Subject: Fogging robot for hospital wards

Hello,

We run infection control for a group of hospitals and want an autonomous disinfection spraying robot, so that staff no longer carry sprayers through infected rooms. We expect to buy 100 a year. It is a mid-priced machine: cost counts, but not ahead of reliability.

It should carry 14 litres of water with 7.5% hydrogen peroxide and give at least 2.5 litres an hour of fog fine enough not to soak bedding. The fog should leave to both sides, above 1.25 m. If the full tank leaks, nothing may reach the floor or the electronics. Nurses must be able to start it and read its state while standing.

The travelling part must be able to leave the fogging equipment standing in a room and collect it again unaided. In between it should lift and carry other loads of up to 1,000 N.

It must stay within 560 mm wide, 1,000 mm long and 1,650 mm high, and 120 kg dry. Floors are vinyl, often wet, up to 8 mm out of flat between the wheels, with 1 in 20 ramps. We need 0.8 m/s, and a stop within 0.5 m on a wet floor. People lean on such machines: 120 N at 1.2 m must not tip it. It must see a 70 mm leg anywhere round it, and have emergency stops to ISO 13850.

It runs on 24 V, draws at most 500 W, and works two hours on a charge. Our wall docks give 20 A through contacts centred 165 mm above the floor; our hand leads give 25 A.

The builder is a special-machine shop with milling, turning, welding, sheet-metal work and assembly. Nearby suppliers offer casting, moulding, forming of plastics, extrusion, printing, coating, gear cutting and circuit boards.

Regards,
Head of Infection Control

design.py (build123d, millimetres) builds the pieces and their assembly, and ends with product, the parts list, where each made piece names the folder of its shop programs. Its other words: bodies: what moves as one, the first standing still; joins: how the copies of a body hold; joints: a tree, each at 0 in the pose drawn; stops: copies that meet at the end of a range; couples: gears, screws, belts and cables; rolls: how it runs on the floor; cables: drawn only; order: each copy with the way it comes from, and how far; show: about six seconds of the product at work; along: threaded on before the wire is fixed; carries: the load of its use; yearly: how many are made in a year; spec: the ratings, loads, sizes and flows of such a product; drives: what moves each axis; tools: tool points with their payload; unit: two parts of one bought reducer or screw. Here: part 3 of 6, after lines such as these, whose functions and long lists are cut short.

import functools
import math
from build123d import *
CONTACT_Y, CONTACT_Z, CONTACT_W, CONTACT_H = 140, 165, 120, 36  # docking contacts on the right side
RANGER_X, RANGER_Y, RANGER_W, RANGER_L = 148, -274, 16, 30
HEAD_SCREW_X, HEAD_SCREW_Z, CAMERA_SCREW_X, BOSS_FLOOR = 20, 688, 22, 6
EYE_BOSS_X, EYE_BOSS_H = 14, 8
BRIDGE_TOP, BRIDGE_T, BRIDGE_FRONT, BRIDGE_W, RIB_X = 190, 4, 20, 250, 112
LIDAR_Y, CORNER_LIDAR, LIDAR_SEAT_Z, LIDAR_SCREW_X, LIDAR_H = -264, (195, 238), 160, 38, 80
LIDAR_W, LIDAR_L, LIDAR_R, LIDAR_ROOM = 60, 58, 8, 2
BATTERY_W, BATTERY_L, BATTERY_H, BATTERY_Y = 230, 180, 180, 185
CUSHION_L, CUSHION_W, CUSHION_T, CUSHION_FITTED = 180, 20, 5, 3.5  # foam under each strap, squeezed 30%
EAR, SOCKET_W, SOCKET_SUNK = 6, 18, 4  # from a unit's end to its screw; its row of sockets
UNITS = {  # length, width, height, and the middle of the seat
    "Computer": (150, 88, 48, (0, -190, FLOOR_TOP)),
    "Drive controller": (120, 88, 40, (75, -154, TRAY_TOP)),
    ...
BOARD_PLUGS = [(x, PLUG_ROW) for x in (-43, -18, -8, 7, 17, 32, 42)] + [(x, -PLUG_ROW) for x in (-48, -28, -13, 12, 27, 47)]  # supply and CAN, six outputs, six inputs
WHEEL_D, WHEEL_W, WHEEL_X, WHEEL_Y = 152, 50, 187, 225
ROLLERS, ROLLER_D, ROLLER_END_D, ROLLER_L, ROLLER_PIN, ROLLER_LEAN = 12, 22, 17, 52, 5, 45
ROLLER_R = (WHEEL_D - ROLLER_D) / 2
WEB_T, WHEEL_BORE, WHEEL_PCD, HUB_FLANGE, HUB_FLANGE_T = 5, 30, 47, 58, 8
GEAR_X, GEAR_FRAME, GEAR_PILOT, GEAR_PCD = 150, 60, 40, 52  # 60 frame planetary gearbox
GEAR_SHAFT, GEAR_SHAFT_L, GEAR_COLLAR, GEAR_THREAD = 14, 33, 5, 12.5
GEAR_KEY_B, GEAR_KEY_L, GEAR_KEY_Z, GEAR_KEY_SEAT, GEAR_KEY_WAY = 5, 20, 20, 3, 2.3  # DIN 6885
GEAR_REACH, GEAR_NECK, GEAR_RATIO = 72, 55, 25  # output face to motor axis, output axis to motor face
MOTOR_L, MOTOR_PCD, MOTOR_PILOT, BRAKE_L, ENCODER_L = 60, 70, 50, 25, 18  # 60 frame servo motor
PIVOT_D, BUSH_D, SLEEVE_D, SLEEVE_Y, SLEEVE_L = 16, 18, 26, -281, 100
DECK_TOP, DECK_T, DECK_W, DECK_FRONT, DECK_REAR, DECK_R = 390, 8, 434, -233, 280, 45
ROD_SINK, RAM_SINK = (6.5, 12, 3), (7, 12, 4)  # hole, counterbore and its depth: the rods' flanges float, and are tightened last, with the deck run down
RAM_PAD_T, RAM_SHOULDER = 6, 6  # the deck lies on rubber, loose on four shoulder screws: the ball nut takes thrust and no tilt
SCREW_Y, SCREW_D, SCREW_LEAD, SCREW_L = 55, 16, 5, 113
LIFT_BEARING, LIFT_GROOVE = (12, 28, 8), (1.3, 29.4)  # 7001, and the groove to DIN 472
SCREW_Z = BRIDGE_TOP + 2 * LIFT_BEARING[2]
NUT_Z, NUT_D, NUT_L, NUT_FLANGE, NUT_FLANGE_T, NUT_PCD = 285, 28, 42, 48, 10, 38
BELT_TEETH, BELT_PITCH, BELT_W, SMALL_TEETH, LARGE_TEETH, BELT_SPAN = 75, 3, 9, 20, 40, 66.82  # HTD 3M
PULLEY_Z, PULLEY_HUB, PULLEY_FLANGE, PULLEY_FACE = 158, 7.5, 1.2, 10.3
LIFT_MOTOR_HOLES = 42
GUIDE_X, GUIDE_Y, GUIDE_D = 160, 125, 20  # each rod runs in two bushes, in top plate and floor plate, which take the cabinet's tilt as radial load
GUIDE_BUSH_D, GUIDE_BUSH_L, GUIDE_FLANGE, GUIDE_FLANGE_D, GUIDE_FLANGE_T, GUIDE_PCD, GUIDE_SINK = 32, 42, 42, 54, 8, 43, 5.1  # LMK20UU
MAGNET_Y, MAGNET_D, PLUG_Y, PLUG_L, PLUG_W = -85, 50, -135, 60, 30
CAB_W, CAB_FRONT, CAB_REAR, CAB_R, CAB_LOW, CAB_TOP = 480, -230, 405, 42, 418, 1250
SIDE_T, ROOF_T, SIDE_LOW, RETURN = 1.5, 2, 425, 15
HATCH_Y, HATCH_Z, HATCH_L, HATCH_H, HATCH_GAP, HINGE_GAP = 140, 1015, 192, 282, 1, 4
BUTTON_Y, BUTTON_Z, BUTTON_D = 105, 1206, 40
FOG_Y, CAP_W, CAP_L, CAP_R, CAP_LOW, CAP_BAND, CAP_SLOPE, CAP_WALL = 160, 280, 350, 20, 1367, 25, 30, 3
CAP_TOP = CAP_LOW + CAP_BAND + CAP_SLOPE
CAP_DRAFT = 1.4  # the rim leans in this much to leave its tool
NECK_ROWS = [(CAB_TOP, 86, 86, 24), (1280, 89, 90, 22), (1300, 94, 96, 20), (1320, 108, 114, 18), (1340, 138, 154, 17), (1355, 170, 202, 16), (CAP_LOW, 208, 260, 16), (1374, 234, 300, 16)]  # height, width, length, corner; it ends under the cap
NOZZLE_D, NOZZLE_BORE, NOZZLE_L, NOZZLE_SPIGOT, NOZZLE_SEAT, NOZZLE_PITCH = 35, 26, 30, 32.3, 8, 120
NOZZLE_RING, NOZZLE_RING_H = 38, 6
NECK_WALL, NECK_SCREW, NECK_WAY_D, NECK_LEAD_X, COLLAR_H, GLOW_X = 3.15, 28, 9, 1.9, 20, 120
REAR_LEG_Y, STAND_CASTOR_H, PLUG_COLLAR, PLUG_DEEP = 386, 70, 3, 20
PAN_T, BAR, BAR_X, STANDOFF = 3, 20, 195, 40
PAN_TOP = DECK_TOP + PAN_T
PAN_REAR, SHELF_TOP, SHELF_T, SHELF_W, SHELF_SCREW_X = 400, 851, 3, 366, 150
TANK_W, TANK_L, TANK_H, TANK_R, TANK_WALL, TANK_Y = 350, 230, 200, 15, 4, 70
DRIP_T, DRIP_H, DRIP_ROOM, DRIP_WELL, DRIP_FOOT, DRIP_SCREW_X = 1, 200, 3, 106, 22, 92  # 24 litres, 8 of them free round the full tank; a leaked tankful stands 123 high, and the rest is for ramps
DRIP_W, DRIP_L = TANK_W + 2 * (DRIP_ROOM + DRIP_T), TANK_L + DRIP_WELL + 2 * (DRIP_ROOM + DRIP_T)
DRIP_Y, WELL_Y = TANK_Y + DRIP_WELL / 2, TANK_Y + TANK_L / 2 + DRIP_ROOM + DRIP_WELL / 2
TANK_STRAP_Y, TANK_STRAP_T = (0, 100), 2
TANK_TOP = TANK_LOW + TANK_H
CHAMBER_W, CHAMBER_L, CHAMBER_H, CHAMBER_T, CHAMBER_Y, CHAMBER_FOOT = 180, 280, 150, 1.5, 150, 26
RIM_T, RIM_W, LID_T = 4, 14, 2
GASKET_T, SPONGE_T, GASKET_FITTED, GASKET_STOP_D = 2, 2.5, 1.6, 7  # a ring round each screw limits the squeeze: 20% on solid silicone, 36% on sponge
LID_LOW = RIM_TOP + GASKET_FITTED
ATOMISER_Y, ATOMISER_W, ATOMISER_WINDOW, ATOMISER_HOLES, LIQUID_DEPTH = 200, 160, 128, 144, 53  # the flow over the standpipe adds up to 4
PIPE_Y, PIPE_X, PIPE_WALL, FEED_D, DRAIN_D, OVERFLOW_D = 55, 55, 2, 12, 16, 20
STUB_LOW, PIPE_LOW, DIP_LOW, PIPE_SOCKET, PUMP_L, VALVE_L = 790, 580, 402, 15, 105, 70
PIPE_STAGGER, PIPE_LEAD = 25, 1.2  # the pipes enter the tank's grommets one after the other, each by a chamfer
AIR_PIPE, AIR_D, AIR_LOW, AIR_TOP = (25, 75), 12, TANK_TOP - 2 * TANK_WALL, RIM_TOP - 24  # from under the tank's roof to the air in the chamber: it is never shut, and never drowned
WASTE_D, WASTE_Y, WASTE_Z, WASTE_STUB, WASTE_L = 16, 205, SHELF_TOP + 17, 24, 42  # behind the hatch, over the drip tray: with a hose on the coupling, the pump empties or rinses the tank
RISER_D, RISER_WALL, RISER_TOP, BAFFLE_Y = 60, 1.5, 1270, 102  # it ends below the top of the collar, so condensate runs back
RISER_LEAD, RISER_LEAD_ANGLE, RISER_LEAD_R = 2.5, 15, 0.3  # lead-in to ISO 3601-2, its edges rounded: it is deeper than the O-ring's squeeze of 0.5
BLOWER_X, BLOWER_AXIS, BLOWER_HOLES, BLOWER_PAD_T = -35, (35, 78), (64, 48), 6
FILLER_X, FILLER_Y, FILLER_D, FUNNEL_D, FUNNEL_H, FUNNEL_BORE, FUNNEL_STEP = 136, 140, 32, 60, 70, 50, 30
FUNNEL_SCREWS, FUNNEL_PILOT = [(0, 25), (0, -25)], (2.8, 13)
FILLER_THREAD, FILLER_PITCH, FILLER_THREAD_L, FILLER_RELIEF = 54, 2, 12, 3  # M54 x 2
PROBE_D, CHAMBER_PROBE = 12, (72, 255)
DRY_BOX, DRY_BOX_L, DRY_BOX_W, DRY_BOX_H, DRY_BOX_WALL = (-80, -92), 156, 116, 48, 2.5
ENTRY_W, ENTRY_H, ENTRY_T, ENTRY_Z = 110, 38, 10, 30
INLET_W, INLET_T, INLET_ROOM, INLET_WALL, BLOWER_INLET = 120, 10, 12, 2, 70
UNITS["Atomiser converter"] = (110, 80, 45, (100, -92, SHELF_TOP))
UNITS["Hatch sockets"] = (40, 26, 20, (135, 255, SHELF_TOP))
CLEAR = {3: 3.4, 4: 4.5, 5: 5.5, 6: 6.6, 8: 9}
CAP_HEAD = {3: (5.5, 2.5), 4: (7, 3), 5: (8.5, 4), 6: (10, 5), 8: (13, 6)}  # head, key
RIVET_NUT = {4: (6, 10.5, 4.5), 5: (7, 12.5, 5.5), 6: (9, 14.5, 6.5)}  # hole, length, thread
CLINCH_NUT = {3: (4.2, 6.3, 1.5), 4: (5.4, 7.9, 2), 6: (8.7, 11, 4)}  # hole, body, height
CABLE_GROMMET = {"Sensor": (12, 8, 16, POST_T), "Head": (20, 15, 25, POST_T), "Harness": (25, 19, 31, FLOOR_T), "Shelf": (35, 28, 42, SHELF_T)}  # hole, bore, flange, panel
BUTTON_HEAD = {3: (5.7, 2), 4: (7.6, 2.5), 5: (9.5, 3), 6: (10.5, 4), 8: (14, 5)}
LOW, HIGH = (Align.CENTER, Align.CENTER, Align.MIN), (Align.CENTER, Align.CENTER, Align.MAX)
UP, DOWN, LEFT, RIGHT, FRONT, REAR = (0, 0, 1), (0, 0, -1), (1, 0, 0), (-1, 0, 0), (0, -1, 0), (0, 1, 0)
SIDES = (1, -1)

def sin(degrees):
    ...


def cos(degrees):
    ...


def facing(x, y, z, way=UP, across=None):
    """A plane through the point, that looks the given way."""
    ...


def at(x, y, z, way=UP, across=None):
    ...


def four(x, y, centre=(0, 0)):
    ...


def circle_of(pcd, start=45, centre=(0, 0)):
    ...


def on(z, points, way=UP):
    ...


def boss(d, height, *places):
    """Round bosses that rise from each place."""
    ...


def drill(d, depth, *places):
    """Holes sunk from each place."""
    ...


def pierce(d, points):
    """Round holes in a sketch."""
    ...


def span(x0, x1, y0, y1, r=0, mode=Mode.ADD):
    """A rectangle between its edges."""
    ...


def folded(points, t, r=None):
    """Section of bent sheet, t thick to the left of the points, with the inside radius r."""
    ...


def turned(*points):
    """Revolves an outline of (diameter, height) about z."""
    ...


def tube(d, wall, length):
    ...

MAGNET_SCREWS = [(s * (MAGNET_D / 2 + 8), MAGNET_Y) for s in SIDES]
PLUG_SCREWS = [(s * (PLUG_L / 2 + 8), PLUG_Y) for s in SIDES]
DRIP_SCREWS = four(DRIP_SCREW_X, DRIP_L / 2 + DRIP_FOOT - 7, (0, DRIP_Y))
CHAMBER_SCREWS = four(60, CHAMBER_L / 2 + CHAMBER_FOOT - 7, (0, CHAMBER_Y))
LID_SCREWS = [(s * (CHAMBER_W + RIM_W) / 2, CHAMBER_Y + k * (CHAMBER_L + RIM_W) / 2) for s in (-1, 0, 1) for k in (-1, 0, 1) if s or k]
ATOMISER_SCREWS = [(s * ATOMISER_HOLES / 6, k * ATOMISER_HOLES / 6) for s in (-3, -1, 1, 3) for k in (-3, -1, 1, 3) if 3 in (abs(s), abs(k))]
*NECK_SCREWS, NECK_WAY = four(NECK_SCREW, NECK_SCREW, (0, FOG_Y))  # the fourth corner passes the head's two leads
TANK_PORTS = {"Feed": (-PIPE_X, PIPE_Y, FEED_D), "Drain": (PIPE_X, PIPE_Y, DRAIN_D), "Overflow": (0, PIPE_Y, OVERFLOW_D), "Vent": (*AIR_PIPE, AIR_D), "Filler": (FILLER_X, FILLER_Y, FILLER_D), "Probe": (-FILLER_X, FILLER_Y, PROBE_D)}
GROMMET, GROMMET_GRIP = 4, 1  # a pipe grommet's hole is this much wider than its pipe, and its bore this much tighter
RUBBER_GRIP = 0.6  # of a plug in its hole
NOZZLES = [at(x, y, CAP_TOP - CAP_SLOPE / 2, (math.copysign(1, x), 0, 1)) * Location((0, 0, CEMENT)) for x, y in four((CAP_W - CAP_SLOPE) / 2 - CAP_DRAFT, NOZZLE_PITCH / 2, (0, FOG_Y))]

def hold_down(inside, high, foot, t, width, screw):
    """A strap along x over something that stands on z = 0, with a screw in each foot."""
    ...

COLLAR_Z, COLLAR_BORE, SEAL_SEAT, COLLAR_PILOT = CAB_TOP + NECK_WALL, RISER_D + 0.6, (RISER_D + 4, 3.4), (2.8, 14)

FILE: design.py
*COLLAR_SCREWS, COLLAR_WAY = four(NECK_SCREW, NECK_SCREW)
NECK_FLANGE = (CAP_W - 2 * CAP_WALL - 0.5, CAP_L - 2 * CAP_WALL - 0.5, CAP_R - CAP_WALL)
GLOW_LEADS = [(-GLOW_X, FOG_Y - 20), (-GLOW_X, FOG_Y + 20), (GLOW_X, FOG_Y + 20)]


@functools.cache
def neck_funnel():
    """The funnel under the cap: its wall, and the room inside it."""
    with BuildPart() as body:
        for z, width, length, r in NECK_ROWS:
            with BuildSketch(facing(0, FOG_Y, z)):
                RectangleRounded(width, length, r)
        solid = loft()
        wall = offset(amount=-NECK_WALL, openings=body.faces().sort_by(Axis.Z)[-1])
    return wall, solid - wall


def make_neck():
    wall, room = neck_funnel()
    with BuildPart() as neck:
        with BuildSketch(facing(0, FOG_Y, CAP_LOW)):
            RectangleRounded(*NECK_FLANGE)
        extrude(amount=NECK_WALL)
        add(room, mode=Mode.SUBTRACT)
        add(split(wall, Plane.XY.offset(CAP_LOW + NECK_WALL), Keep.BOTTOM, mode=Mode.PRIVATE))
        fillet(neck.faces().sort_by(Axis.Z)[0].edges(), 4)
        drill(RISER_D + 2, NECK_WALL + 1, at(0, FOG_Y, CAB_TOP, DOWN))
        drill(4, NECK_WALL + 1, *on(CAB_TOP, NECK_SCREWS, DOWN), *on(CAP_LOW, GLOW_LEADS, DOWN))
        drill(NECK_WAY_D, NECK_WALL + 1, at(*NECK_WAY, CAB_TOP, DOWN))
    return neck.part


def make_neck_collar():
    """Cemented into the foot of the neck."""
    (_, width, _, r), inset = NECK_ROWS[0], NECK_WALL + 0.3
    with BuildPart() as collar:
        with BuildSketch():
            RectangleRounded(width - 2 * inset, width - 2 * inset, r - inset)
            Circle(COLLAR_BORE / 2, mode=Mode.SUBTRACT)
            pierce(NECK_WAY_D, [COLLAR_WAY])
        extrude(amount=COLLAR_H)
        drill(*SEAL_SEAT, at(0, 0, 0, DOWN))
        drill(*COLLAR_PILOT, *on(0, COLLAR_SCREWS, DOWN))
    return collar.part


def make_lead_seal():
    """Squeezed into roof, neck and collar, round the head's two leads."""
    with BuildPart() as seal:
        boss(NECK_WAY_D + RUBBER_GRIP, ROOF_T + NECK_WALL + COLLAR_H)
        boss(13, 2, (0, 0, -2))
        with Locations(*[(s * NECK_LEAD_X, 0) for s in SIDES]):
            Hole(3.1 / 2)
    return seal.part


def cap_body(wall=0.0):
    slant = wall * math.tan(math.radians(22.5))
    rise = CAP_SLOPE - wall + slant
    with BuildPart() as body:
        for z, inset, r in ((CAP_LOW - 2 * wall, wall - CAP_DRAFT * 2 * wall / CAP_BAND, CAP_R - wall), (CAP_LOW + CAP_BAND - slant, wall + CAP_DRAFT, CAP_R - wall - CAP_DRAFT), (CAP_TOP - wall, wall + CAP_DRAFT + rise, CAP_R - wall - 6)):
            with BuildSketch(facing(0, FOG_Y, z)):
                RectangleRounded(CAP_W - 2 * inset, CAP_L - 2 * inset, r)
        loft(ruled=True)
        fillet([edge for level in body.edges().filter_by(Plane.XY).group_by(Axis.Z)[1:] for edge in level], 7 - wall)
    return body.part


def make_cap():
    with BuildPart() as cap:
        add(cap_body())
        add(cap_body(CAP_WALL), mode=Mode.SUBTRACT)
        drill(NOZZLE_SPIGOT + 0.2, 2 * CAP_WALL, *[place * Location((0, 0, 1)) for place in NOZZLES])
        drill(12.5, CAP_WALL, (0, FOG_Y, CAP_TOP))
    return cap.part


def make_nozzle():
    with BuildPart() as nozzle:
        turned((NOZZLE_BORE, -NOZZLE_SEAT), (NOZZLE_SPIGOT - 1.6, -NOZZLE_SEAT), (NOZZLE_SPIGOT, 1.5 - NOZZLE_SEAT), (NOZZLE_SPIGOT, 0),
               (NOZZLE_RING, 0), (NOZZLE_RING, NOZZLE_RING_H), (NOZZLE_D, NOZZLE_RING_H), (NOZZLE_D, NOZZLE_L - 1), (NOZZLE_D - 2, NOZZLE_L), (NOZZLE_BORE + 4, NOZZLE_L), (NOZZLE_BORE, NOZZLE_L - 14))
    return nozzle.part


def make_sensor_guard():
    with BuildPart() as guard:
        with BuildSketch(Plane.XZ):
            span(-21, 21, 0, 55, 2)
            span(-12, 12, 4, 34, 3, Mode.SUBTRACT)
            span(-12, 12, 42, 60, 3, Mode.SUBTRACT)
        extrude(amount=8, both=True)
        drill(12.2, 5, (0, 0, 5))
    return guard.part


# ======== Fog unit
def tank_body(wall=0.0):
    with BuildPart() as body:
        with Locations((0, 0, TANK_H / 2)):
            Box(TANK_W - 2 * wall, TANK_L - 2 * wall, TANK_H - 2 * wall)
        fillet(body.edges(), TANK_R - wall)
    return body.part


def make_tank():
    with BuildPart() as tank:
        add(tank_body())
        add(tank_body(TANK_WALL), mode=Mode.SUBTRACT)
        for x, y, d in TANK_PORTS.values():
            drill(d + GROMMET, 2 * TANK_WALL, (x, y - TANK_Y, TANK_H))
    return tank.part


def trough(width, length, high, t, foot, foot_w):
    """A channel along y about its floor, which runs on as two feet."""
    with BuildPart() as channel:
        with BuildSketch(Plane.XZ):
            add(folded([(-width / 2, high), (-width / 2, 0), (width / 2, 0), (width / 2, high)], t))
        extrude(amount=length / 2, both=True)
        with BuildSketch():
            RectangleRounded(foot_w, length + 2 * foot, 6)
        extrude(amount=t)
    return channel.part


def trough_end(width, high, t):
    """Welded into the channel all round."""
    with BuildPart() as end:
        with BuildSketch() as flat:
            span(t - width / 2, width / 2 - t, t, high)
            fillet(flat.vertices().group_by(Axis.Y)[0], t)
        extrude(amount=t)
    return end.part


def make_drip_tray():
    """Holds a whole tankful, with a well behind the tank. Its screws pass through the feet, outside the basin."""
    with BuildPart() as tray:
        add(trough(DRIP_W, DRIP_L, DRIP_H, DRIP_T, DRIP_FOOT, 2 * DRIP_SCREW_X + 30))
        drill(CLEAR[3], DRIP_T, *[(a, b - DRIP_Y, DRIP_T) for a, b in DRIP_SCREWS])
    return tray.part


def make_drip_tray_end():
    return trough_end(DRIP_W, DRIP_H, DRIP_T)


def angle_piece(foot, high, t, width):
    """Stands on z = 0; its upright looks to -y and its foot points to +y."""
    with BuildPart() as angle:
        with BuildSketch(Plane.YZ):
            add(folded([(0, high), (0, 0), (foot, 0)], t))
        extrude(amount=width / 2, both=True)
    return angle.part


def make_tank_stop():
    """Keeps the tank out of the well; liquid runs round its ends."""
    return angle_piece(15, 30, DRIP_T, 200)


TANK_STRAP_H = TANK_TOP + CUSHION_FITTED - PAN_TOP - BAR


def make_tank_strap():
    """From sill to sill, over tray and tank."""
    return hold_down(DRIP_W + 2, TANK_STRAP_H, BAR_X + 8 - DRIP_W / 2 - 1, TANK_STRAP_T, CUSHION_W, (BAR_X, CLEAR[4]))


def make_chamber_trough():
    with BuildPart() as basin:
        with Locations((0, CHAMBER_Y, SHELF_TOP)):
            add(trough(CHAMBER_W, CHAMBER_L, CHAMBER_H, CHAMBER_T, CHAMBER_FOOT, CHAMBER_W - 40))
        with BuildSketch(Plane.XY.offset(SHELF_TOP)):
            with Locations((0, ATOMISER_Y)):
                RectangleRounded(ATOMISER_WINDOW, ATOMISER_WINDOW, 8)
            with Locations(*CHAMBER_SCREWS, *[(x, y + ATOMISER_Y) for x, y in ATOMISER_SCREWS]):
                Circle(CLEAR[4] / 2)
            for x, y, d in map(TANK_PORTS.get, ("Feed", "Drain", "Overflow", "Vent")):
                with Locations((x, y)):
                    Circle(d / 2 + 0.1)
        extrude(amount=CHAMBER_T, mode=Mode.SUBTRACT)
        drill(WASTE_D + 0.2, CHAMBER_T, at(CHAMBER_W / 2, WASTE_Y, WASTE_Z, LEFT))
    return basin.part


def make_chamber_end():
    return trough_end(CHAMBER_W, CHAMBER_H, CHAMBER_T)


def make_waste_stub():
    return tube(WASTE_D, PIPE_WALL, WASTE_STUB)


def lid_outline():
    with Locations((0, CHAMBER_Y)):
        RectangleRounded(CHAMBER_W + 2 * RIM_W, CHAMBER_L + 2 * RIM_W, 8)


def lid_frame(hole, t):
    with BuildPart() as frame:
        with BuildSketch():
            lid_outline()
            with Locations((0, CHAMBER_Y)):
                RectangleRounded(CHAMBER_W - 8, CHAMBER_L - 8, 4, mode=Mode.SUBTRACT)
            pierce(hole, LID_SCREWS)
        extrude(amount=t)
    return frame.part


def make_chamber_rim():
    return lid_frame(4, RIM_T)


def make_lid_gasket():
    """Closed-cell silicone sponge: soft enough for the thin lid to press it evenly between its screws."""
    return lid_frame(GASKET_STOP_D + 0.4, SPONGE_T)


BLOWER_MOUTH = (44, 28)


def make_chamber_lid():
    with BuildPart() as lid:
        with BuildSketch():
            lid_outline()
            pierce(CLEAR[4], LID_SCREWS)
            pierce(RISER_D + 0.3, [(0, FOG_Y)])
            pierce(PROBE_D + GROMMET, [CHAMBER_PROBE])
            with Locations((BLOWER_X, PIPE_Y)):
                RectangleRounded(*BLOWER_MOUTH, 2, mode=Mode.SUBTRACT)
        extrude(amount=LID_T)
    return lid.part


def blower_frame(hole, t):
    with BuildPart() as frame:
        with BuildSketch():
            RectangleRounded(BLOWER_HOLES[0] + 16, BLOWER_HOLES[1] + 16, 7)
            RectangleRounded(*BLOWER_MOUTH, 3, mode=Mode.SUBTRACT)
            pierce(hole, four(BLOWER_HOLES[0] / 2, BLOWER_HOLES[1] / 2))
        extrude(amount=t)
    return frame.part


def make_blower_pad():
    """Welded on the lid all round, which closes its threads from below."""
    return blower_frame(4, BLOWER_PAD_T)


def make_blower_gasket():
    return blower_frame(GASKET_STOP_D + 0.4, SPONGE_T)


def make_filter_box():
    """Bonded over the blower's inlet, so that all its air passes the mat; z = 0 lies on the blower."""
    with BuildPart() as box:
        for width, low, high in ((INLET_W - 12, INLET_WALL, INLET_ROOM), (INLET_W, INLET_ROOM, INLET_ROOM + INLET_T + 2)):
            with BuildSketch(Plane.XY.offset(low - INLET_WALL)):
                RectangleRounded(width + 2 * INLET_WALL, width + 2 * INLET_WALL, 6 + INLET_WALL)
            extrude(amount=high - low + INLET_WALL)
        for width, low in ((INLET_W - 12, INLET_WALL), (INLET_W, INLET_ROOM)):
            with BuildSketch(Plane.XY.offset(low)):
                RectangleRounded(width, width, 6)
            extrude(amount=2 * INLET_ROOM, mode=Mode.SUBTRACT)
        drill(BLOWER_INLET, INLET_WALL, (0, 0, INLET_WALL))
    return box.part


def make_inlet_mat():
    """Cut a little over size; it is pulled out and pushed in through the hatch."""
    with BuildPart() as mat:
        with BuildSketch():
            RectangleRounded(INLET_W + 1, INLET_W + 1, 6.5)
        extrude(amount=INLET_T)
    return mat.part


def make_baffle():
    """Hangs from the lid: it turns the air down onto the liquid and keeps splashes out of the riser."""
    with BuildPart() as baffle:
        with BuildSketch(Plane.YZ):
            add(folded([(BAFFLE_Y, 0), (BAFFLE_Y, -45), (FOG_Y + RISER_D / 2 + 8, -45)], CHAMBER_T))
        extrude(amount=CHAMBER_W / 2 - 10, both=True)
    return baffle.part


def make_atomiser_gasket():
    """It rings each screw, and the atomiser's threads are blind: no liquid passes by them."""
    with BuildPart() as gasket:
        with BuildSketch():
            RectangleRounded(ATOMISER_W, ATOMISER_W, 6)
            RectangleRounded(ATOMISER_WINDOW, ATOMISER_WINDOW, 8, mode=Mode.SUBTRACT)
            pierce(GASKET_STOP_D + 0.4, ATOMISER_SCREWS)
        extrude(amount=GASKET_T)
    return gasket.part


PUMP_LOW, VALVE_LOW = STUB_LOW + PIPE_SOCKET - PUMP_L, STUB_LOW + PIPE_SOCKET - VALVE_L
PIPES = {  # diameter, wall, x, y, foot, top
    "Riser": (RISER_D, RISER_WALL, 0, FOG_Y, LID_LOW, RISER_TOP),
    "Overflow pipe": (OVERFLOW_D, PIPE_WALL, 0, PIPE_Y, PIPE_LOW - PIPE_STAGGER, SHELF_TOP + LIQUID_DEPTH),
    "Vent pipe": (AIR_D, PIPE_WALL, *AIR_PIPE, AIR_LOW, AIR_TOP),
    "Feed stub": (FEED_D, PIPE_WALL, -PIPE_X, PIPE_Y, STUB_LOW, SHELF_TOP + 20),
    "Dip pipe": (FEED_D, PIPE_WALL, -PIPE_X, PIPE_Y, DIP_LOW, PUMP_LOW + PIPE_SOCKET),
    "Drain stub": (DRAIN_D, PIPE_WALL, PIPE_X, PIPE_Y, STUB_LOW, SHELF_TOP + CHAMBER_T),
    "Drain pipe": (DRAIN_D, PIPE_WALL, PIPE_X, PIPE_Y, PIPE_LOW, VALVE_LOW + PIPE_SOCKET),
    "Filler pipe": (FILLER_D, PIPE_WALL, FILLER_X, FILLER_Y, PIPE_LOW, SHELF_TOP),
}


def make_pipe(name):
    d, wall, _, _, foot, top = PIPES[name]
    with BuildPart() as pipe:
        add(tube(d, wall, top - foot))
        if foot < TANK_TOP:
            chamfer(pipe.faces().sort_by(Axis.Z)[0].outer_wire().edges(), PIPE_LEAD)
    return pipe.part


def make_riser():
    """The head's O-ring is greased with silicone, and slides on over the lead-in at the top."""
    bore, length = RISER_D - 2 * RISER_WALL, RISER_TOP - LID_LOW
    tip = RISER_D - 2 * RISER_LEAD * math.tan(math.radians(RISER_LEAD_ANGLE))
    with BuildPart() as riser:
        turned((bore, 0), (RISER_D, 0), (RISER_D, length - RISER_LEAD), (tip, length), (bore, length))
        fillet(riser.faces().filter_by(GeomType.CONE).edges().filter_by(GeomType.CIRCLE), RISER_LEAD_R)
    return riser.part


FUNNEL_SOCKET = 16


def make_funnel():
    """z = 0 lies on the shelf, where two screws hold it against the cap's torque; the filler pipe is welded into its spigot."""
    bore, spigot, step, relief = FILLER_D - 2 * PIPE_WALL, FILLER_D + 8, FUNNEL_H - FUNNEL_STEP, FUNNEL_H - FILLER_THREAD_L - FILLER_RELIEF
    with BuildPart() as funnel:
        turned((FILLER_D + 0.1, -FUNNEL_SOCKET), (spigot - 1.6, -FUNNEL_SOCKET), (spigot, 0.8 - FUNNEL_SOCKET), (spigot, 0), (FUNNEL_D, 0), (FUNNEL_D, FUNNEL_H - 1), (FUNNEL_D - 2, FUNNEL_H),
               (FILLER_THREAD, FUNNEL_H), (FILLER_THREAD, relief + FILLER_RELIEF), (FILLER_THREAD + 0.6, relief + FILLER_RELIEF), (FILLER_THREAD + 0.6, relief), (FILLER_THREAD - 1.08 * FILLER_PITCH, relief), (FUNNEL_BORE, relief - 2.5), (FUNNEL_BORE, step),
               (FUNNEL_BORE - 6, step), (bore, 14), (bore, 0), (FILLER_D + 0.1, 0))
        drill(*FUNNEL_PILOT, *on(0, FUNNEL_SCREWS, DOWN))
    return funnel.part


STRAINER_T = 0.8


def make_strainer():
    with BuildPart() as strainer:
        with BuildSketch():
            Circle(FUNNEL_BORE / 2 - 0.3)
            with HexLocations(3, 9, 9) as grid:
                points = [p.position for p in grid.locations if p.position.length < FUNNEL_BORE / 2 - 6]
            pierce(3, [(p.X, p.Y) for p in points])
        extrude(amount=STRAINER_T)
    return strainer.part


STRAINER_GRIP = (12, 20, 16)  # foot, height, width


def make_strainer_grip():
    return angle_piece(*STRAINER_GRIP[:2], STRAINER_T, STRAINER_GRIP[2])


FILLER_SEAL, FILLER_PLUG = (-22, 2.65, 46.6), 26  # O-ring groove: start, width, root
FILLER_RECESS, FILLER_RIM, FILLER_BAR = (36, 22), 12, (12, 16)  # room for the strainer's grip; the bar that the hand turns


def make_filler_cap():
    (z, width, root), plug, (recess, deep), (bar, high) = FILLER_SEAL, FUNNEL_BORE - 0.4, FILLER_RECESS, FILLER_BAR
    with BuildPart() as cap:
        turned((0, deep - FILLER_PLUG), (recess, deep - FILLER_PLUG), (recess, -FILLER_PLUG), (plug - 2, -FILLER_PLUG), (plug, 2 - FILLER_PLUG), (plug, z), (root, z), (root, z + width), (plug, z + width), (plug, -FILLER_THREAD_L),
               (FILLER_THREAD - 2, -FILLER_THREAD_L), (FILLER_THREAD, 1 - FILLER_THREAD_L), (FILLER_THREAD, -FILLER_RELIEF), (FILLER_THREAD - 3, -FILLER_RELIEF), (FILLER_THREAD - 3, 0), (FUNNEL_D, 0),
               (FUNNEL_D, FILLER_RIM + high - 2), (FUNNEL_D - 4, FILLER_RIM + high), (0, FILLER_RIM + high))
        with BuildSketch(Plane.XY.offset(FILLER_RIM)):
            for s in SIDES:
                span(-FUNNEL_D, FUNNEL_D, s * bar / 2, s * FUNNEL_D)
        extrude(amount=high, mode=Mode.SUBTRACT)
    return cap.part

def make_dry_box():
    """A hood over the fog board. It goes on when the leads are plugged in, and presses its gasket and the cable entry in its back."""
    wall, screws = DRY_BOX_WALL, [(s * (DRY_BOX_L / 2 + EAR), 0) for s in SIDES]
    with BuildPart() as box:
        with BuildSketch(Plane.XY.offset(GASKET_FITTED)):
            RectangleRounded(DRY_BOX_L, DRY_BOX_W, 8)
        extrude(amount=DRY_BOX_H - GASKET_FITTED)
        fillet(box.edges().group_by(Axis.Z)[-1], 4)
        with BuildSketch(Plane.XY.offset(GASKET_FITTED)):
            RectangleRounded(DRY_BOX_L + 4 * EAR, 20, 4)
        extrude(amount=3)
        boss(8, GASKET_FITTED, *on(0, screws))
        with BuildSketch():
            RectangleRounded(DRY_BOX_L - 2 * wall, DRY_BOX_W - 2 * wall, 8 - wall)
        extrude(amount=DRY_BOX_H - wall, mode=Mode.SUBTRACT)
        drill(CLEAR[4], 3 + GASKET_FITTED, *on(3 + GASKET_FITTED, screws))
        with BuildSketch(facing(0, DRY_BOX_W / 2, 0, FRONT)):
            RectangleRounded(ENTRY_W - 0.6, 2 * ENTRY_H - 0.6, 4)
        extrude(amount=wall, mode=Mode.SUBTRACT)
    return box.part


def make_box_gasket():
    """Silicone sponge under the hood's rim, from one end of the cable entry round to the other."""
    with BuildPart() as gasket:
        with BuildSketch():
            RectangleRounded(DRY_BOX_L + 3, DRY_BOX_W + 3, 9.5)
            RectangleRounded(DRY_BOX_L - 9, DRY_BOX_W - 9, 3.5, mode=Mode.SUBTRACT)
            span(-ENTRY_W / 2, ENTRY_W / 2, 0, DRY_BOX_W, mode=Mode.SUBTRACT)
        extrude(amount=SPONGE_T)
    return gasket.part


# ======== Standard parts
def hexagon(flats, z, height, mode=Mode.ADD):
    with BuildSketch(Plane.XY.offset(z)) as section:
        RegularPolygon(flats / 2, 6, major_radius=False)
    extrude(section.sketch, amount=height, mode=mode)


@functools.cache
def cap_screw(d, length):
    head, key = CAP_HEAD[d]
    with BuildPart() as screw:
        turned((0, -length), (0.8 * d, -length), (d, 0.1 * d - length), (d, 0), (head, 0), (head, 0.9 * d), (head - 0.2 * d, d), (0, d))
        hexagon(key, d, -0.55 * d, Mode.SUBTRACT)
    return screw.part


@functools.cache
def button_screw(d, length):
    head, key = BUTTON_HEAD[d]
    with BuildPart() as screw:
        with BuildSketch(Plane.XZ):
            with BuildLine():
                Polyline((0.62 * key, 0.55 * d), (0, 0.55 * d), (0, -length), (0.4 * d, -length), (d / 2, 0.1 * d - length), (d / 2, 0), (head / 2, 0), (head / 2, 0.08 * d))
                RadiusArc((head / 2, 0.08 * d), (0.62 * key, 0.55 * d), -0.6 * head)
            make_face()
        revolve(axis=Axis.Z)
        hexagon(key, 0.55 * d, -0.33 * d, Mode.SUBTRACT)
    return screw.part


@functools.cache
def set_screw(d, length):
    with BuildPart() as screw:
        turned((0, -length), (0.76 * d, -length), (d, 0.12 * d - length), (d, 0), (0, 0))
        hexagon(d / 2, 0, -0.4 * length, Mode.SUBTRACT)
    return screw.part


@functools.cache
def tapping_screw(d, length):
    with BuildPart() as screw:
        turned((0, -length), (0.2 * d, -length), (d, 0.8 * d - length), (d, 0), (1.9 * d, 0), (1.9 * d, 0.48 * d), (1.28 * d, 0.83 * d), (0, 0.83 * d))
        with BuildSketch(Plane.XY.offset(0.83 * d)):
            Rectangle(d, 0.22 * d)
            Rectangle(0.22 * d, d)
        extrude(amount=-0.4 * d, mode=Mode.SUBTRACT)
    return screw.part


@functools.cache
def ring(bore, outside, height):
    """A washer, sleeve or insert, from z = 0 up."""
    return tube(outside, (outside - bore) / 2, height)


@functools.cache
def nut(d, flats, height, collar=0.0, collar_d=0.0):
    with BuildPart() as piece:
        hexagon(flats, 0, height)
        if collar:
            boss(collar_d, collar, (0, 0, height))
        Hole(d / 2)
    return piece.part


@functools.cache
def rivet_nut(d):
    """With a small countersunk head, flush at z = 0; drawn before it is set."""
    hole, length, threaded = RIVET_NUT[d]
    with BuildPart() as piece:
        turned((d + 0.6, 0), (hole + 1, 0), (hole, -0.5), (hole, -length), (d, -length), (d, threaded - length), (d + 0.6, threaded - length))
    return piece.part


@functools.cache
def clinch_nut(d):
    hole, body, height = CLINCH_NUT[d]
    with BuildPart() as piece:
        turned((d, -0.9), (hole, -0.9), (hole, 0), (body, 0), (body, height), (d, height))
    return piece.part


@functools.cache
def standoff(d, flats, length, stud):
    """Male and female; the stud points down from z = 0."""
    with BuildPart() as post:
        hexagon(flats, 0, length)
        boss(d, stud, (0, 0, -stud))
        drill(d, min(length - 1.5, 3 * d), (0, 0, length))
    return post.part


@functools.cache
def parallel_key(b, length):
    with BuildPart() as key:
        with BuildSketch():
            SlotOverall(length, b)
        extrude(amount=b)
    return key.part


@functools.cache
def circlip(groove, t, width):
    """DIN 472, as it lies in its groove."""
    with BuildPart() as clip:
        with BuildSketch():
            Circle(groove / 2)
            with Locations((0, -0.2 * width)):
                Circle(groove / 2 - 0.8 * width, mode=Mode.SUBTRACT)
            Rectangle(1.7 * width, groove, align=(Align.CENTER, Align.MAX), mode=Mode.SUBTRACT)
        extrude(amount=t)
    return clip.part


@functools.cache
def o_ring(bore, cord):
    with BuildPart() as seal:
        Torus((bore + cord) / 2, cord / 2)
    return seal.part


@functools.cache
def grommet(pipe, panel, mouth=False):
    """Seals a pipe or probe; the panel lies below z = 0. A mouth leads in a pipe that comes up to 3.5 off its middle."""
    hole, bore = pipe + GROMMET, pipe - GROMMET_GRIP
    top = [(bore, 1), (pipe + 7, 8), (hole + 6, 8)] if mouth else [(bore, 2), (hole + 4, 2)]
    with BuildPart() as piece:
        turned(*top, (hole + 6, 0), (hole, 0), (hole, -panel), (hole + 2.5, -panel), (hole, -panel - 1.5), (bore, -panel - 1.5))
    return piece.part


ENTRY_WAYS = {0: 4, **dict.fromkeys((1, 2, 3, 4, 6, 7, 8, 9, 10, 12), 3)}  # the cabinet board's plugs in use, and their leads' diameters


def make_cable_entry():
    """About its foot; the slits that the leads are pressed in by aren't drawn."""
    with BuildPart() as entry:
        with BuildSketch(Plane.XZ) as face:
            span(-ENTRY_W / 2, ENTRY_W / 2, 0, ENTRY_H)
            fillet(face.vertices().group_by(Axis.Y)[-1], 4)
            for k, d in ENTRY_WAYS.items():
                pierce(d, [(BOARD_PLUGS[k][0], ENTRY_Z)])
        extrude(amount=ENTRY_T / 2, both=True)
    return entry.part


def cable_grommet(name):
    hole, bore, flange, panel = CABLE_GROMMET[name]
    with BuildPart() as piece:
        turned((bore, 2), (flange - 2, 2), (flange, 0), (hole, 0), (hole, -panel), (hole + 2, -panel), (hole - 1, -panel - 2), (bore, -panel - 2))
    return piece.part


def insert(d):
    with BuildPart() as piece:
        turned((d, 0), (d + 1, 0), (d + 1, -8), (d, -8))
    return piece.part


RAM_SCREW_L, RAM_SCREW_NECK, RAM_SCREW_THREAD = RAM_PAD_T + DECK_T - RAM_SINK[2], 2.4, 9.5


def make_ram_screw():
    """ISO 7379; its shoulder seats on z = 0."""
    top, neck, end = RAM_SCREW_L + 4.5, -RAM_SCREW_NECK, -RAM_SCREW_THREAD
    with BuildPart() as screw:
        turned((0, end), (4, end), (5, end + 0.5), (5, neck), (3.9, neck), (3.9, 0), (RAM_SHOULDER, 0), (RAM_SHOULDER, RAM_SCREW_L), (10, RAM_SCREW_L), (10, top - 0.4), (9.2, top), (0, top))
        hexagon(3, top, -2.4, Mode.SUBTRACT)
    return screw.part


def make_pivot_bush():
    with BuildPart() as bush:
        turned((PIVOT_D + 0.04, 1), (24, 1), (24, 0), (BUSH_D, 0), (BUSH_D, -15.2), (BUSH_D - 0.9, -16), (PIVOT_D + 0.04, -16))
    return bush.part


def make_guide_bush():
    """The seat of its square flange lies on z = 0."""
    end = GUIDE_FLANGE_T - GUIDE_BUSH_L
    with BuildPart() as bush:
        with BuildSketch():
            Circle(GUIDE_FLANGE_D / 2)
            Rectangle(GUIDE_FLANGE, GUIDE_FLANGE, mode=Mode.INTERSECT)
        extrude(amount=GUIDE_FLANGE_T)
        turned((0, 0), (GUIDE_BUSH_D, 0), (GUIDE_BUSH_D, end + 0.5), (GUIDE_BUSH_D - 1, end), (0, end))
        Hole(GUIDE_D / 2 + 0.02)
        with Locations(*on(GUIDE_FLANGE_T, circle_of(GUIDE_PCD))):
            CounterBoreHole(CLEAR[5] / 2, 4.5, GUIDE_SINK, GUIDE_FLANGE_T)
    return bush.part


# ======== Bought units
STAND_WHEEL_D, STAND_TRAIL, BRAKE_LEVER = 50, 15, 36  # however they stand, the parked castors leave the skirt the 15 each way that the cones catch


def castor_fork(top, head, trail, axle_z, hub, t, axle, king):
    """A pressed fork under z = top, whose wheel trails at +x."""
    with BuildPart() as fork:
        with BuildSketch(Plane.XY.offset(top)):
            Circle(head / 2)
            Rectangle(0.7 * head, hub + 2 * t)
            Circle(king / 2 + 0.1, mode=Mode.SUBTRACT)
        extrude(amount=-t)
        for s in SIDES:
            with BuildSketch(Plane.XZ.offset(s * (hub + t) / 2)):
                Polygon((-0.35 * head, top), (-0.35 * head, top - t), (trail - 1.1 * axle, axle_z - 0.6 * axle), (trail + 1.25 * axle, axle_z + 0.3 * axle), (0.35 * head, top), align=None)
                with Locations((trail, axle_z)):
                    Circle(1.3 * axle)
            extrude(amount=t / 2, both=True)
        boss(axle, hub, at(trail, -hub / 2, axle_z, REAR))
        boss(1.7 * axle, 0.4 * axle, *[at(trail, s * (hub / 2 + t), axle_z, (0, s, 0)) for s in SIDES])
    return fork.part


def castor_wheel(d, width, hub, axle, trail, axle_z):
    with BuildPart() as wheel:
        with Locations(at(trail, 0, axle_z, REAR)):
            Cylinder(d / 2, width)
            fillet(wheel.edges().filter_by(GeomType.CIRCLE), 0.18 * width)
            Cylinder(0.36 * d, width, mode=Mode.SUBTRACT)
            Cylinder(0.36 * d, width / 2)
            Cylinder(1.15 * axle, hub - 0.4)
            Cylinder(axle / 2 + 0.1, hub, mode=Mode.SUBTRACT)
    return wheel.part


def make_stand_castor_head():
    with BuildPart() as head:
        turned((0, 15), (8, 15), (10, 14), (10, 0), (33, 0), (36, -2), (36, -4), (12, -4), (12, -6.4), (17, -6.4), (17, -8.4), (0, -8.4))
    return head.part


def make_stand_castor_fork():
    return castor_fork(-4.2, 36, STAND_TRAIL, STAND_WHEEL_D / 2 - STAND_CASTOR_H, 22, 2, 6, 12)


def make_brake_castor_fork():
    """With the side brake's lever, which rocks on the axle within the wheel's own swing; its travel isn't drawn."""
    lever = facing(STAND_TRAIL, -13, STAND_WHEEL_D / 2 - STAND_CASTOR_H, FRONT)
    with BuildPart() as fork:
        add(make_stand_castor_fork())
        with BuildSketch(lever):
            RectangleRounded(BRAKE_LEVER, 12, 2)
        extrude(amount=2)
        with BuildSketch(lever):  # a tread at each end
            for s in SIDES:
                span(s * (BRAKE_LEVER / 2 - 11), s * (BRAKE_LEVER / 2 - 2), 4, 6)
        extrude(amount=10)
    return fork.part


def make_stand_castor_wheel():
    return castor_wheel(STAND_WHEEL_D, 18, 22, 6, STAND_TRAIL, STAND_WHEEL_D / 2 - STAND_CASTOR_H)


def roller_places(hand):
    """The middle of each roller in its wheel's frame, looking along its pin; its own x points away from the wheel's axis."""
    return [Rotation(0, 0, 360 * k / ROLLERS) * at(ROLLER_R, 0, 0, (0, hand * sin(ROLLER_LEAN), cos(ROLLER_LEAN)), LEFT) for k in range(ROLLERS)]


def make_rim(hand):
    """Web, drum and two side plates, whose lugs hold the rollers' pins."""
    side, lug = WHEEL_W / 2 - 3, ROLLER_L / 2 + 0.3
    with BuildPart() as rim:
        turned((WHEEL_BORE, -WEB_T / 2), (84, -WEB_T / 2), (84, -side), (110, -side), (110, 3 - side), (90, 3 - side), (90, side - 3), (110, side - 3), (110, side), (84, side), (84, WEB_T / 2), (WHEEL_BORE, WEB_T / 2))
        drill(CLEAR[5], WEB_T, *on(WEB_T / 2, circle_of(WHEEL_PCD)))
        with BuildSketch(*[Plane(place).offset(z) for place in roller_places(hand) for z in (lug, -lug - 3)]):
            with Locations((-7.5, 0)):
                SlotOverall(24, 9)
        extrude(amount=3)
        with Locations(*roller_places(hand)):
            Cylinder(ROLLER_PIN / 2, 2 * lug)
    return rim.part


@functools.cache
def make_roller():
    """Its barrel keeps the wheel's outline round."""
    bore, half = ROLLER_PIN / 2 + 0.05, ROLLER_L / 2
    with BuildPart() as roller:
        with BuildSketch(Plane.XZ):
            with BuildLine():
                Polyline((ROLLER_END_D / 2, half), (bore, half), (bore, -half), (ROLLER_END_D / 2, -half))
                ThreePointArc((ROLLER_END_D / 2, -half), (ROLLER_D / 2, 0), (ROLLER_END_D / 2, half))
            make_face()
        revolve(axis=Axis.Z)
    return roller.part


MOTOR_SEAT = at(GEAR_NECK, 0, -GEAR_REACH, LEFT)  # in the gearbox's frame: z is its output, x points to the motor


def make_gearbox_case():
    half = GEAR_FRAME / 2
    with BuildPart() as case:
        boss(GEAR_FRAME, GEAR_REACH - half, (0, 0, half - GEAR_REACH))
        boss(GEAR_PILOT - 0.02, 3)
        with BuildSketch(Plane(MOTOR_SEAT)):
            RectangleRounded(GEAR_FRAME, GEAR_FRAME, 5)
        extrude(amount=-GEAR_NECK - half)
        drill(20.1, GEAR_REACH + 18, (0, 0, 3))
        drill(24.1, GEAR_NECK, MOTOR_SEAT)
        drill(MOTOR_PILOT + 0.02, 3.5, MOTOR_SEAT)
        drill(5, 14, *on(0, circle_of(GEAR_PCD)))
        drill(4, 12, *[MOTOR_SEAT * Location((x, y, 0)) for x, y in circle_of(MOTOR_PCD)])
    return case.part


def make_gearbox_output():
    with BuildPart() as shaft:
        turned((0, -GEAR_REACH - 14.8), (20, -GEAR_REACH - 14.8), (20, GEAR_COLLAR), (GEAR_SHAFT - 0.02, GEAR_COLLAR), (GEAR_SHAFT - 0.02, GEAR_SHAFT_L - 0.5), (GEAR_SHAFT - 1, GEAR_SHAFT_L), (0, GEAR_SHAFT_L))
        drill(5, GEAR_THREAD, (0, 0, GEAR_SHAFT_L))
        with BuildSketch(facing(GEAR_SHAFT / 2 - GEAR_KEY_SEAT, 0, GEAR_KEY_Z, LEFT, UP)):
            SlotOverall(GEAR_KEY_L, GEAR_KEY_B)
        extrude(amount=GEAR_KEY_B, mode=Mode.SUBTRACT)
    return shaft.part


def motor_shaft(play, length):
    """The motor's shaft with its key, down from z = 0."""
    with BuildPart() as shaft:
        Cylinder(GEAR_SHAFT / 2 + play, length, align=HIGH)
        Box(GEAR_SHAFT / 2 + 2 + play, 5 + 2 * play, length, align=(Align.MIN, Align.CENTER, Align.MAX))
    return shaft.part


def make_gearbox_input():
    with BuildPart() as hub:
        boss(24, GEAR_NECK - 14.2, (0, 0, 10.2 - GEAR_NECK))
        add(motor_shaft(0.01, 31), mode=Mode.SUBTRACT)
    return hub.part


def make_drive_stator():
    with BuildPart() as stator:
        with BuildSketch():
            RectangleRounded(GEAR_FRAME, GEAR_FRAME, 5)
        extrude(amount=MOTOR_L)
        with BuildSketch(Plane.XY.offset(7)):  # the corners are cut back for the screws
            with Locations(*four(GEAR_FRAME / 2, GEAR_FRAME / 2)):
                RectangleRounded(21, 21, 4)
        extrude(amount=MOTOR_L, mode=Mode.SUBTRACT)
        boss(MOTOR_PILOT, 3, (0, 0, -3))
        drill(CLEAR[4], 7, *on(7, circle_of(MOTOR_PCD)))
        drill(31, MOTOR_L - 22, (0, 0, MOTOR_L - 11))
        drill(20.1, MOTOR_L + 3, (0, 0, MOTOR_L))
    return stator.part


def make_drive_rotor():
    brake = MOTOR_L + 1
    with BuildPart() as rotor:
        turned((0, -3), (20, -3), (20, 11.2), (30, 11.2), (30, MOTOR_L - 11.2), (20, MOTOR_L - 11.2), (20, brake), (40, brake), (40, brake + 5), (8, brake + 5), (8, MOTOR_L + BRAKE_L + 12), (0, MOTOR_L + BRAKE_L + 12))  # magnets, brake disc, encoder stub
        add(motor_shaft(0, 30))
    return rotor.part


def make_drive_brake():
    with BuildPart() as brake:
        turned((42, 0), (56, 0), (56, BRAKE_L - 1), (54, BRAKE_L), (9, BRAKE_L), (9, 6.2), (42, 6.2))
    return brake.part


def make_drive_encoder():
    with BuildPart() as encoder:
        turned((8.2, 0), (44, 0), (44, ENCODER_L - 2), (40, ENCODER_L), (0, ENCODER_L), (0, 14), (8.2, 14))
    return encoder.part


LIFT_SHAFT_FLAT = {10: 4.5, 6: 2.5}


def drive_end(d, low, high):
    """A shaft end with a flat for the pulley's set screw."""
    with BuildPart() as end:
        boss(d - 0.02, high - low, (0, 0, low))
        with Locations((0, -LIFT_SHAFT_FLAT[d], low)):
            Box(d, d, 12, align=(Align.CENTER, Align.MAX, Align.MIN), mode=Mode.SUBTRACT)
    return end.part


SCREW_JOURNAL = 27


def make_ball_screw():
    with BuildPart() as screw:
        turned((0, -SCREW_JOURNAL), (LIFT_BEARING[0], -SCREW_JOURNAL), (LIFT_BEARING[0], 0), (SCREW_D, 0), (SCREW_D, SCREW_L - 1), (SCREW_D - 2, SCREW_L), (0, SCREW_L))
        add(drive_end(10, PULLEY_Z - SCREW_Z, -SCREW_JOURNAL))
    return screw.part


def make_ball_nut():
    with BuildPart() as ball_nut:
        turned((SCREW_D + 0.4, -NUT_FLANGE_T), (NUT_FLANGE, -NUT_FLANGE_T), (NUT_FLANGE, 0), (NUT_D - 0.02, 0), (NUT_D - 0.02, NUT_L - NUT_FLANGE_T - 0.8), (NUT_D - 1.6, NUT_L - NUT_FLANGE_T), (SCREW_D + 0.4, NUT_L - NUT_FLANGE_T))
        drill(CLEAR[5], NUT_FLANGE_T, *on(0, circle_of(NUT_PCD)))
    return ball_nut.part


def make_lift_motor_case():
    with BuildPart() as case:
        with BuildSketch():
            RectangleRounded(LIFT_MOTOR_HOLES + 10, LIFT_MOTOR_HOLES + 10, 5)
            with Locations(*four(LIFT_MOTOR_HOLES / 2, LIFT_MOTOR_HOLES / 2)):
                SlotOverall(6.5, CLEAR[4], mode=Mode.SUBTRACT)  # it slides to tighten the belt
        extrude(amount=4)
        turned((0, 4), (42, 4), (42, 42), (40, 42), (40, 44), (42, 44), (42, 80), (38, 80), (38, 94), (32, 94), (32, 104), (0, 104))  # gearbox, motor, brake, encoder
        drill(12.1, 20.2, at(0, 0, 0, DOWN))
        drill(16.2, 4.4, (0, 0, 14.2))
    return case.part


def make_lift_motor_shaft():
    with BuildPart() as shaft:
        turned((0, -1), (12, -1), (12, 10), (16, 10), (16, 14), (12, 14), (12, 20), (0, 20))
        add(drive_end(6, PULLEY_Z - BRIDGE_TOP, -1))
    return shaft.part


def pitch_radius(teeth):
    return teeth * BELT_PITCH / (2 * math.pi)


def pulley(teeth, bore, hub, flange, screw, flange_on_top):
    """With one flange: the large pulley's lies above the belt and the small one's below, so the belt slides on from below between them."""
    outside, face = pitch_radius(teeth) - 0.38, PULLEY_HUB + PULLEY_FLANGE
    with BuildPart() as wheel:
        boss(hub, face)
        boss(flange, PULLEY_FLANGE, (0, 0, face + PULLEY_FACE if flange_on_top else PULLEY_HUB))
        with BuildSketch(Plane.XY.offset(face)):
            Circle(outside)
            with PolarLocations(outside - 0.3, teeth):
                Circle(1, mode=Mode.SUBTRACT)
        extrude(amount=PULLEY_FACE)
        Hole(bore / 2)
        drill(screw, hub / 2, at(0, -hub / 2, PULLEY_HUB / 2, FRONT))
    return wheel.part


def make_belt():
    """The large pulley turns about the origin, the small one at -x. Its back and land are drawn without the teeth."""
    large, small = pitch_radius(LARGE_TEETH), pitch_radius(SMALL_TEETH)
    lean = math.degrees(math.asin((large - small) / BELT_SPAN))
    with BuildPart() as belt:
        with BuildSketch():
            for grow, mode in ((0.8, Mode.ADD), (-0.38, Mode.SUBTRACT)):
                a, b = [(x - (r + grow) * sin(lean), (r + grow) * cos(lean)) for x, r in ((0, large), (-BELT_SPAN, small))]
                with BuildLine():
                    Line(a, b)
                    ThreePointArc(b, (-BELT_SPAN - small - grow, 0), (b[0], -b[1]))
                    Line((b[0], -b[1]), (a[0], -a[1]))
                    ThreePointArc((a[0], -a[1]), (large + grow, 0), a)
                make_face(mode=mode)
        extrude(amount=BELT_W / 2, both=True)
    return belt.part


def make_limit_switch():
    with BuildPart() as switch:
        turned((0, 0), (8, 0), (8, 30), (6, 30), (6, 34), (0, 34))
    return switch.part


def flush_unit(length, width, r, rise, hang, screws, screw=4):
    """Magnet or connector: its face stands rise over its flange, its body hangs behind."""
    with BuildPart() as unit:
        with BuildSketch(Plane.XY.offset(-hang)):
            RectangleRounded(length, width, r)
        extrude(amount=hang + rise)
        with BuildSketch():
            RectangleRounded(2 * screws + 12, 20, 4)
            pierce(CLEAR[screw], [(s * screws, 0) for s in SIDES])
        extrude(amount=-3)
    return unit.part


def make_latch_magnet():
    return flush_unit(MAGNET_D, MAGNET_D, MAGNET_D / 2 - 0.5, DECK_T, 18, MAGNET_SCREWS[0][0])


def make_deck_connector():
    return flush_unit(PLUG_L, PLUG_W, 5, DECK_T, 18, PLUG_SCREWS[0][0])


def make_cabinet_connector():
    return flush_unit(PLUG_L, PLUG_W, 5, PAN_T, 18, PLUG_SCREWS[0][0], 3)


def make_boxed_unit(name):
    """A cased unit with a screw ear at each end; its sockets look up, the computer's to the back."""
    length, width, height, _ = UNITS[name]
    with BuildPart() as unit:
        with BuildSketch():
            RectangleRounded(length + 4 * EAR, min(width, 30), 3)
            pierce(CLEAR[4], [(s * (length / 2 + EAR), 0) for s in SIDES])
        extrude(amount=2)
        with BuildSketch():
            RectangleRounded(length, width, 2)
        extrude(amount=height)
        big = length > 100
        if big:  # cooling fins
            with Locations((0, -SOCKET_W, height)):
                with GridLocations(10, 0, length // 10 - 1, 1):
                    Box(6, width, 6, align=HIGH, mode=Mode.SUBTRACT)
        with Locations((0, big * (width - SOCKET_W) / 2, height) if name != "Computer" else at(0, width / 2, height / 2, REAR)):  # shrouded, keyed sockets
            Box(length - 6, SOCKET_W - 6 if big else width - 6, SOCKET_SUNK, align=HIGH, mode=Mode.SUBTRACT)
    return unit.part


def make_battery():
    with BuildPart() as pack:
        Box(BATTERY_W, BATTERY_L, BATTERY_H, align=LOW)
        fillet(pack.edges().filter_by(Axis.Y).group_by(Axis.Z)[-1], 6)
        with Locations((80, -BATTERY_L / 2, BATTERY_H - 40)):  # sockets for load and charge
            Box(52, 20, 16, mode=Mode.SUBTRACT)
    return pack.part


def make_lidar():
    with BuildPart() as lidar:
        with BuildSketch():
            RectangleRounded(2 * LIDAR_SCREW_X + 12, 30, 4)
            pierce(CLEAR[4], [(s * LIDAR_SCREW_X, 0) for s in SIDES])
        extrude(amount=3)
        with BuildSketch():
            RectangleRounded(LIDAR_W, LIDAR_L, LIDAR_R)
        extrude(amount=50)
        turned((0, 50), (54, 50), (48, LIDAR_H - 4), (42, LIDAR_H), (0, LIDAR_H))
    return lidar.part


def set_in(length, height, r, lip, deep):
    """A sensor or contact block that is set into a wall from outside."""
    with BuildPart() as unit:
        with BuildSketch(Plane.XY.offset(0.1)):
            RectangleRounded(length + 2 * lip, height + 2 * lip, r + lip)
        extrude(amount=1.2)
        with BuildSketch(Plane.XY.offset(0.1)):
            RectangleRounded(length, height, r)
        extrude(amount=-deep)
    return unit.part


def make_dock_contacts():
    with BuildPart() as block:
        add(set_in(CONTACT_W, CONTACT_H, 5, 3, 20))
        with BuildSketch():
            with GridLocations(CONTACT_W / 2, 0, 2, 1):
                RectangleRounded(40, 24, 3)
        extrude(amount=3)
    return block.part


RANGER_TOP, RANGER_LEAN = 357, 14


def make_ranger():
    with BuildPart() as ranger:
        with BuildSketch(Plane.XY.offset(-20)):
            SlotOverall(RANGER_L, RANGER_W, rotation=90)
        extrude(amount=30)
        split(bisect_by=facing(0, 0, 0, (0, -sin(RANGER_LEAN), cos(RANGER_LEAN))), keep=Keep.BOTTOM)
    return ranger.part


def bar_camera(length, height, deep):
    with BuildPart() as camera:
        with BuildSketch():
            RectangleRounded(length, height, 0.4 * height)
        extrude(amount=deep)
        drill(3, 6, *on(0, [(s * CAMERA_SCREW_X, 0) for s in SIDES], DOWN))
        drill(0.5 * height, 1, *[(k * length / 3.2, 0, deep) for k in (-1, 0, 1)])
    return camera.part


def make_eye_camera():
    with BuildPart() as camera:
        with BuildSketch():
            RectangleRounded(2 * EYE_BOSS_X + 7, 22, 2)
            pierce(2.4, [(s * EYE_BOSS_X, 0) for s in SIDES])
        extrude(amount=-1.6)
        boss(14, EYE_BOSS_H + 2.5)
        fillet(camera.edges().sort_by(Axis.Z)[-1], 1.5)
    return camera.part


@functools.cache
def slab(length, width, t):
    """A light strip, speaker or sensor that is stuck on, from z = 0 up."""
    with BuildPart() as piece:
        Box(length, width, t, align=LOW)
    return piece.part


@functools.cache
def probe(d, length, head=0.0, head_h=0.0):
    """A round sensor that hangs from z = 0."""
    with BuildPart() as piece:
        Cylinder(d / 2, length, align=HIGH)
        chamfer(piece.edges().sort_by(Axis.Z)[0], 0.5)
        if head:
            boss(head, head_h)
    return piece.part


def panel_unit(head, height, deep):
    """A button, switch or socket for a 22 mm hole; the panel's face lies on z = 0."""
    with BuildPart() as unit:
        turned((0, -deep), (20, -deep), (20, -14), (22, -14), (22, 0), (head, 0), (head, height - 1), (head - 2, height), (head - 8, height), (head - 8, height - 0.8), (0, height - 0.8))
    return unit.part


def make_main_switch():
    with BuildPart() as switch:
        add(panel_unit(32, 5, 30))
        with BuildSketch(Plane.XY.offset(4)):
            SlotOverall(28, 9, rotation=90)
        extrude(amount=13)
    return switch.part


def make_power_button():
    """It lies at the bottom of a dished bezel."""
    with BuildPart() as button:
        turned((0, -30), (20, -30), (20, -14), (22, -14), (22, 0), (BUTTON_D, 0), (BUTTON_D, 3), (BUTTON_D - 2, 4), (BUTTON_D - 5, 4), (18, 0.8), (0, 0.8))
    return button.part


def make_waste_coupling():
    """Its valve stays shut until a hose's elbow plug is pushed in. Its compression port opens on z = 0, and is drawn without nut and ferrule."""
    with BuildPart() as coupling:
        turned((0, 0), (26, 0), (26, 16), (22, 16), (22, WASTE_L - 14), (28, WASTE_L - 14), (28, WASTE_L - 1), (26, WASTE_L), (0, WASTE_L))
        drill(WASTE_D, PIPE_SOCKET, at(0, 0, 0, DOWN))
        drill(WASTE_D - 2 * PIPE_WALL, PIPE_SOCKET + 10, at(0, 0, 0, DOWN))
        drill(14, 13, (0, 0, WASTE_L))
    return coupling.part


STOP_DEEP = 47


def make_stop_button():
    with BuildPart() as button:
        boss(40, 19, (0, 0, 20))
        fillet(button.edges().sort_by(Axis.Z)[-1], 9)
        boss(18, 12, (0, 0, 8))
        add(panel_unit(29.5, 11, STOP_DEEP))
    return button.part


def hinge_leaf(side):
    """One leaf of a cranked continuous hinge about z; the door's outer face lies on x = 0."""
    length, count = HATCH_H - 22, 5
    with BuildPart() as leaf:
        with BuildSketch(Plane.XY.offset(-length / 2)):
            span(-SIDE_T - 1, -SIDE_T, side * 1.2, side * 18)
        extrude(amount=length)
        for k in range(side > 0, count, 2):
            with BuildSketch(Plane.XY.offset(length * (k / count - 0.5) + 0.1)):
                Circle(1.7)
                span(-SIDE_T - 1, 0, side * 0.2, side * 1.6)
            extrude(amount=length / count - 0.2)
        with Locations((0, 0, 0)):
            Cylinder(0.8 + 0.05 * (side > 0), length - 0.2, mode=Mode.SUBTRACT if side > 0 else Mode.ADD)
    return leaf.part
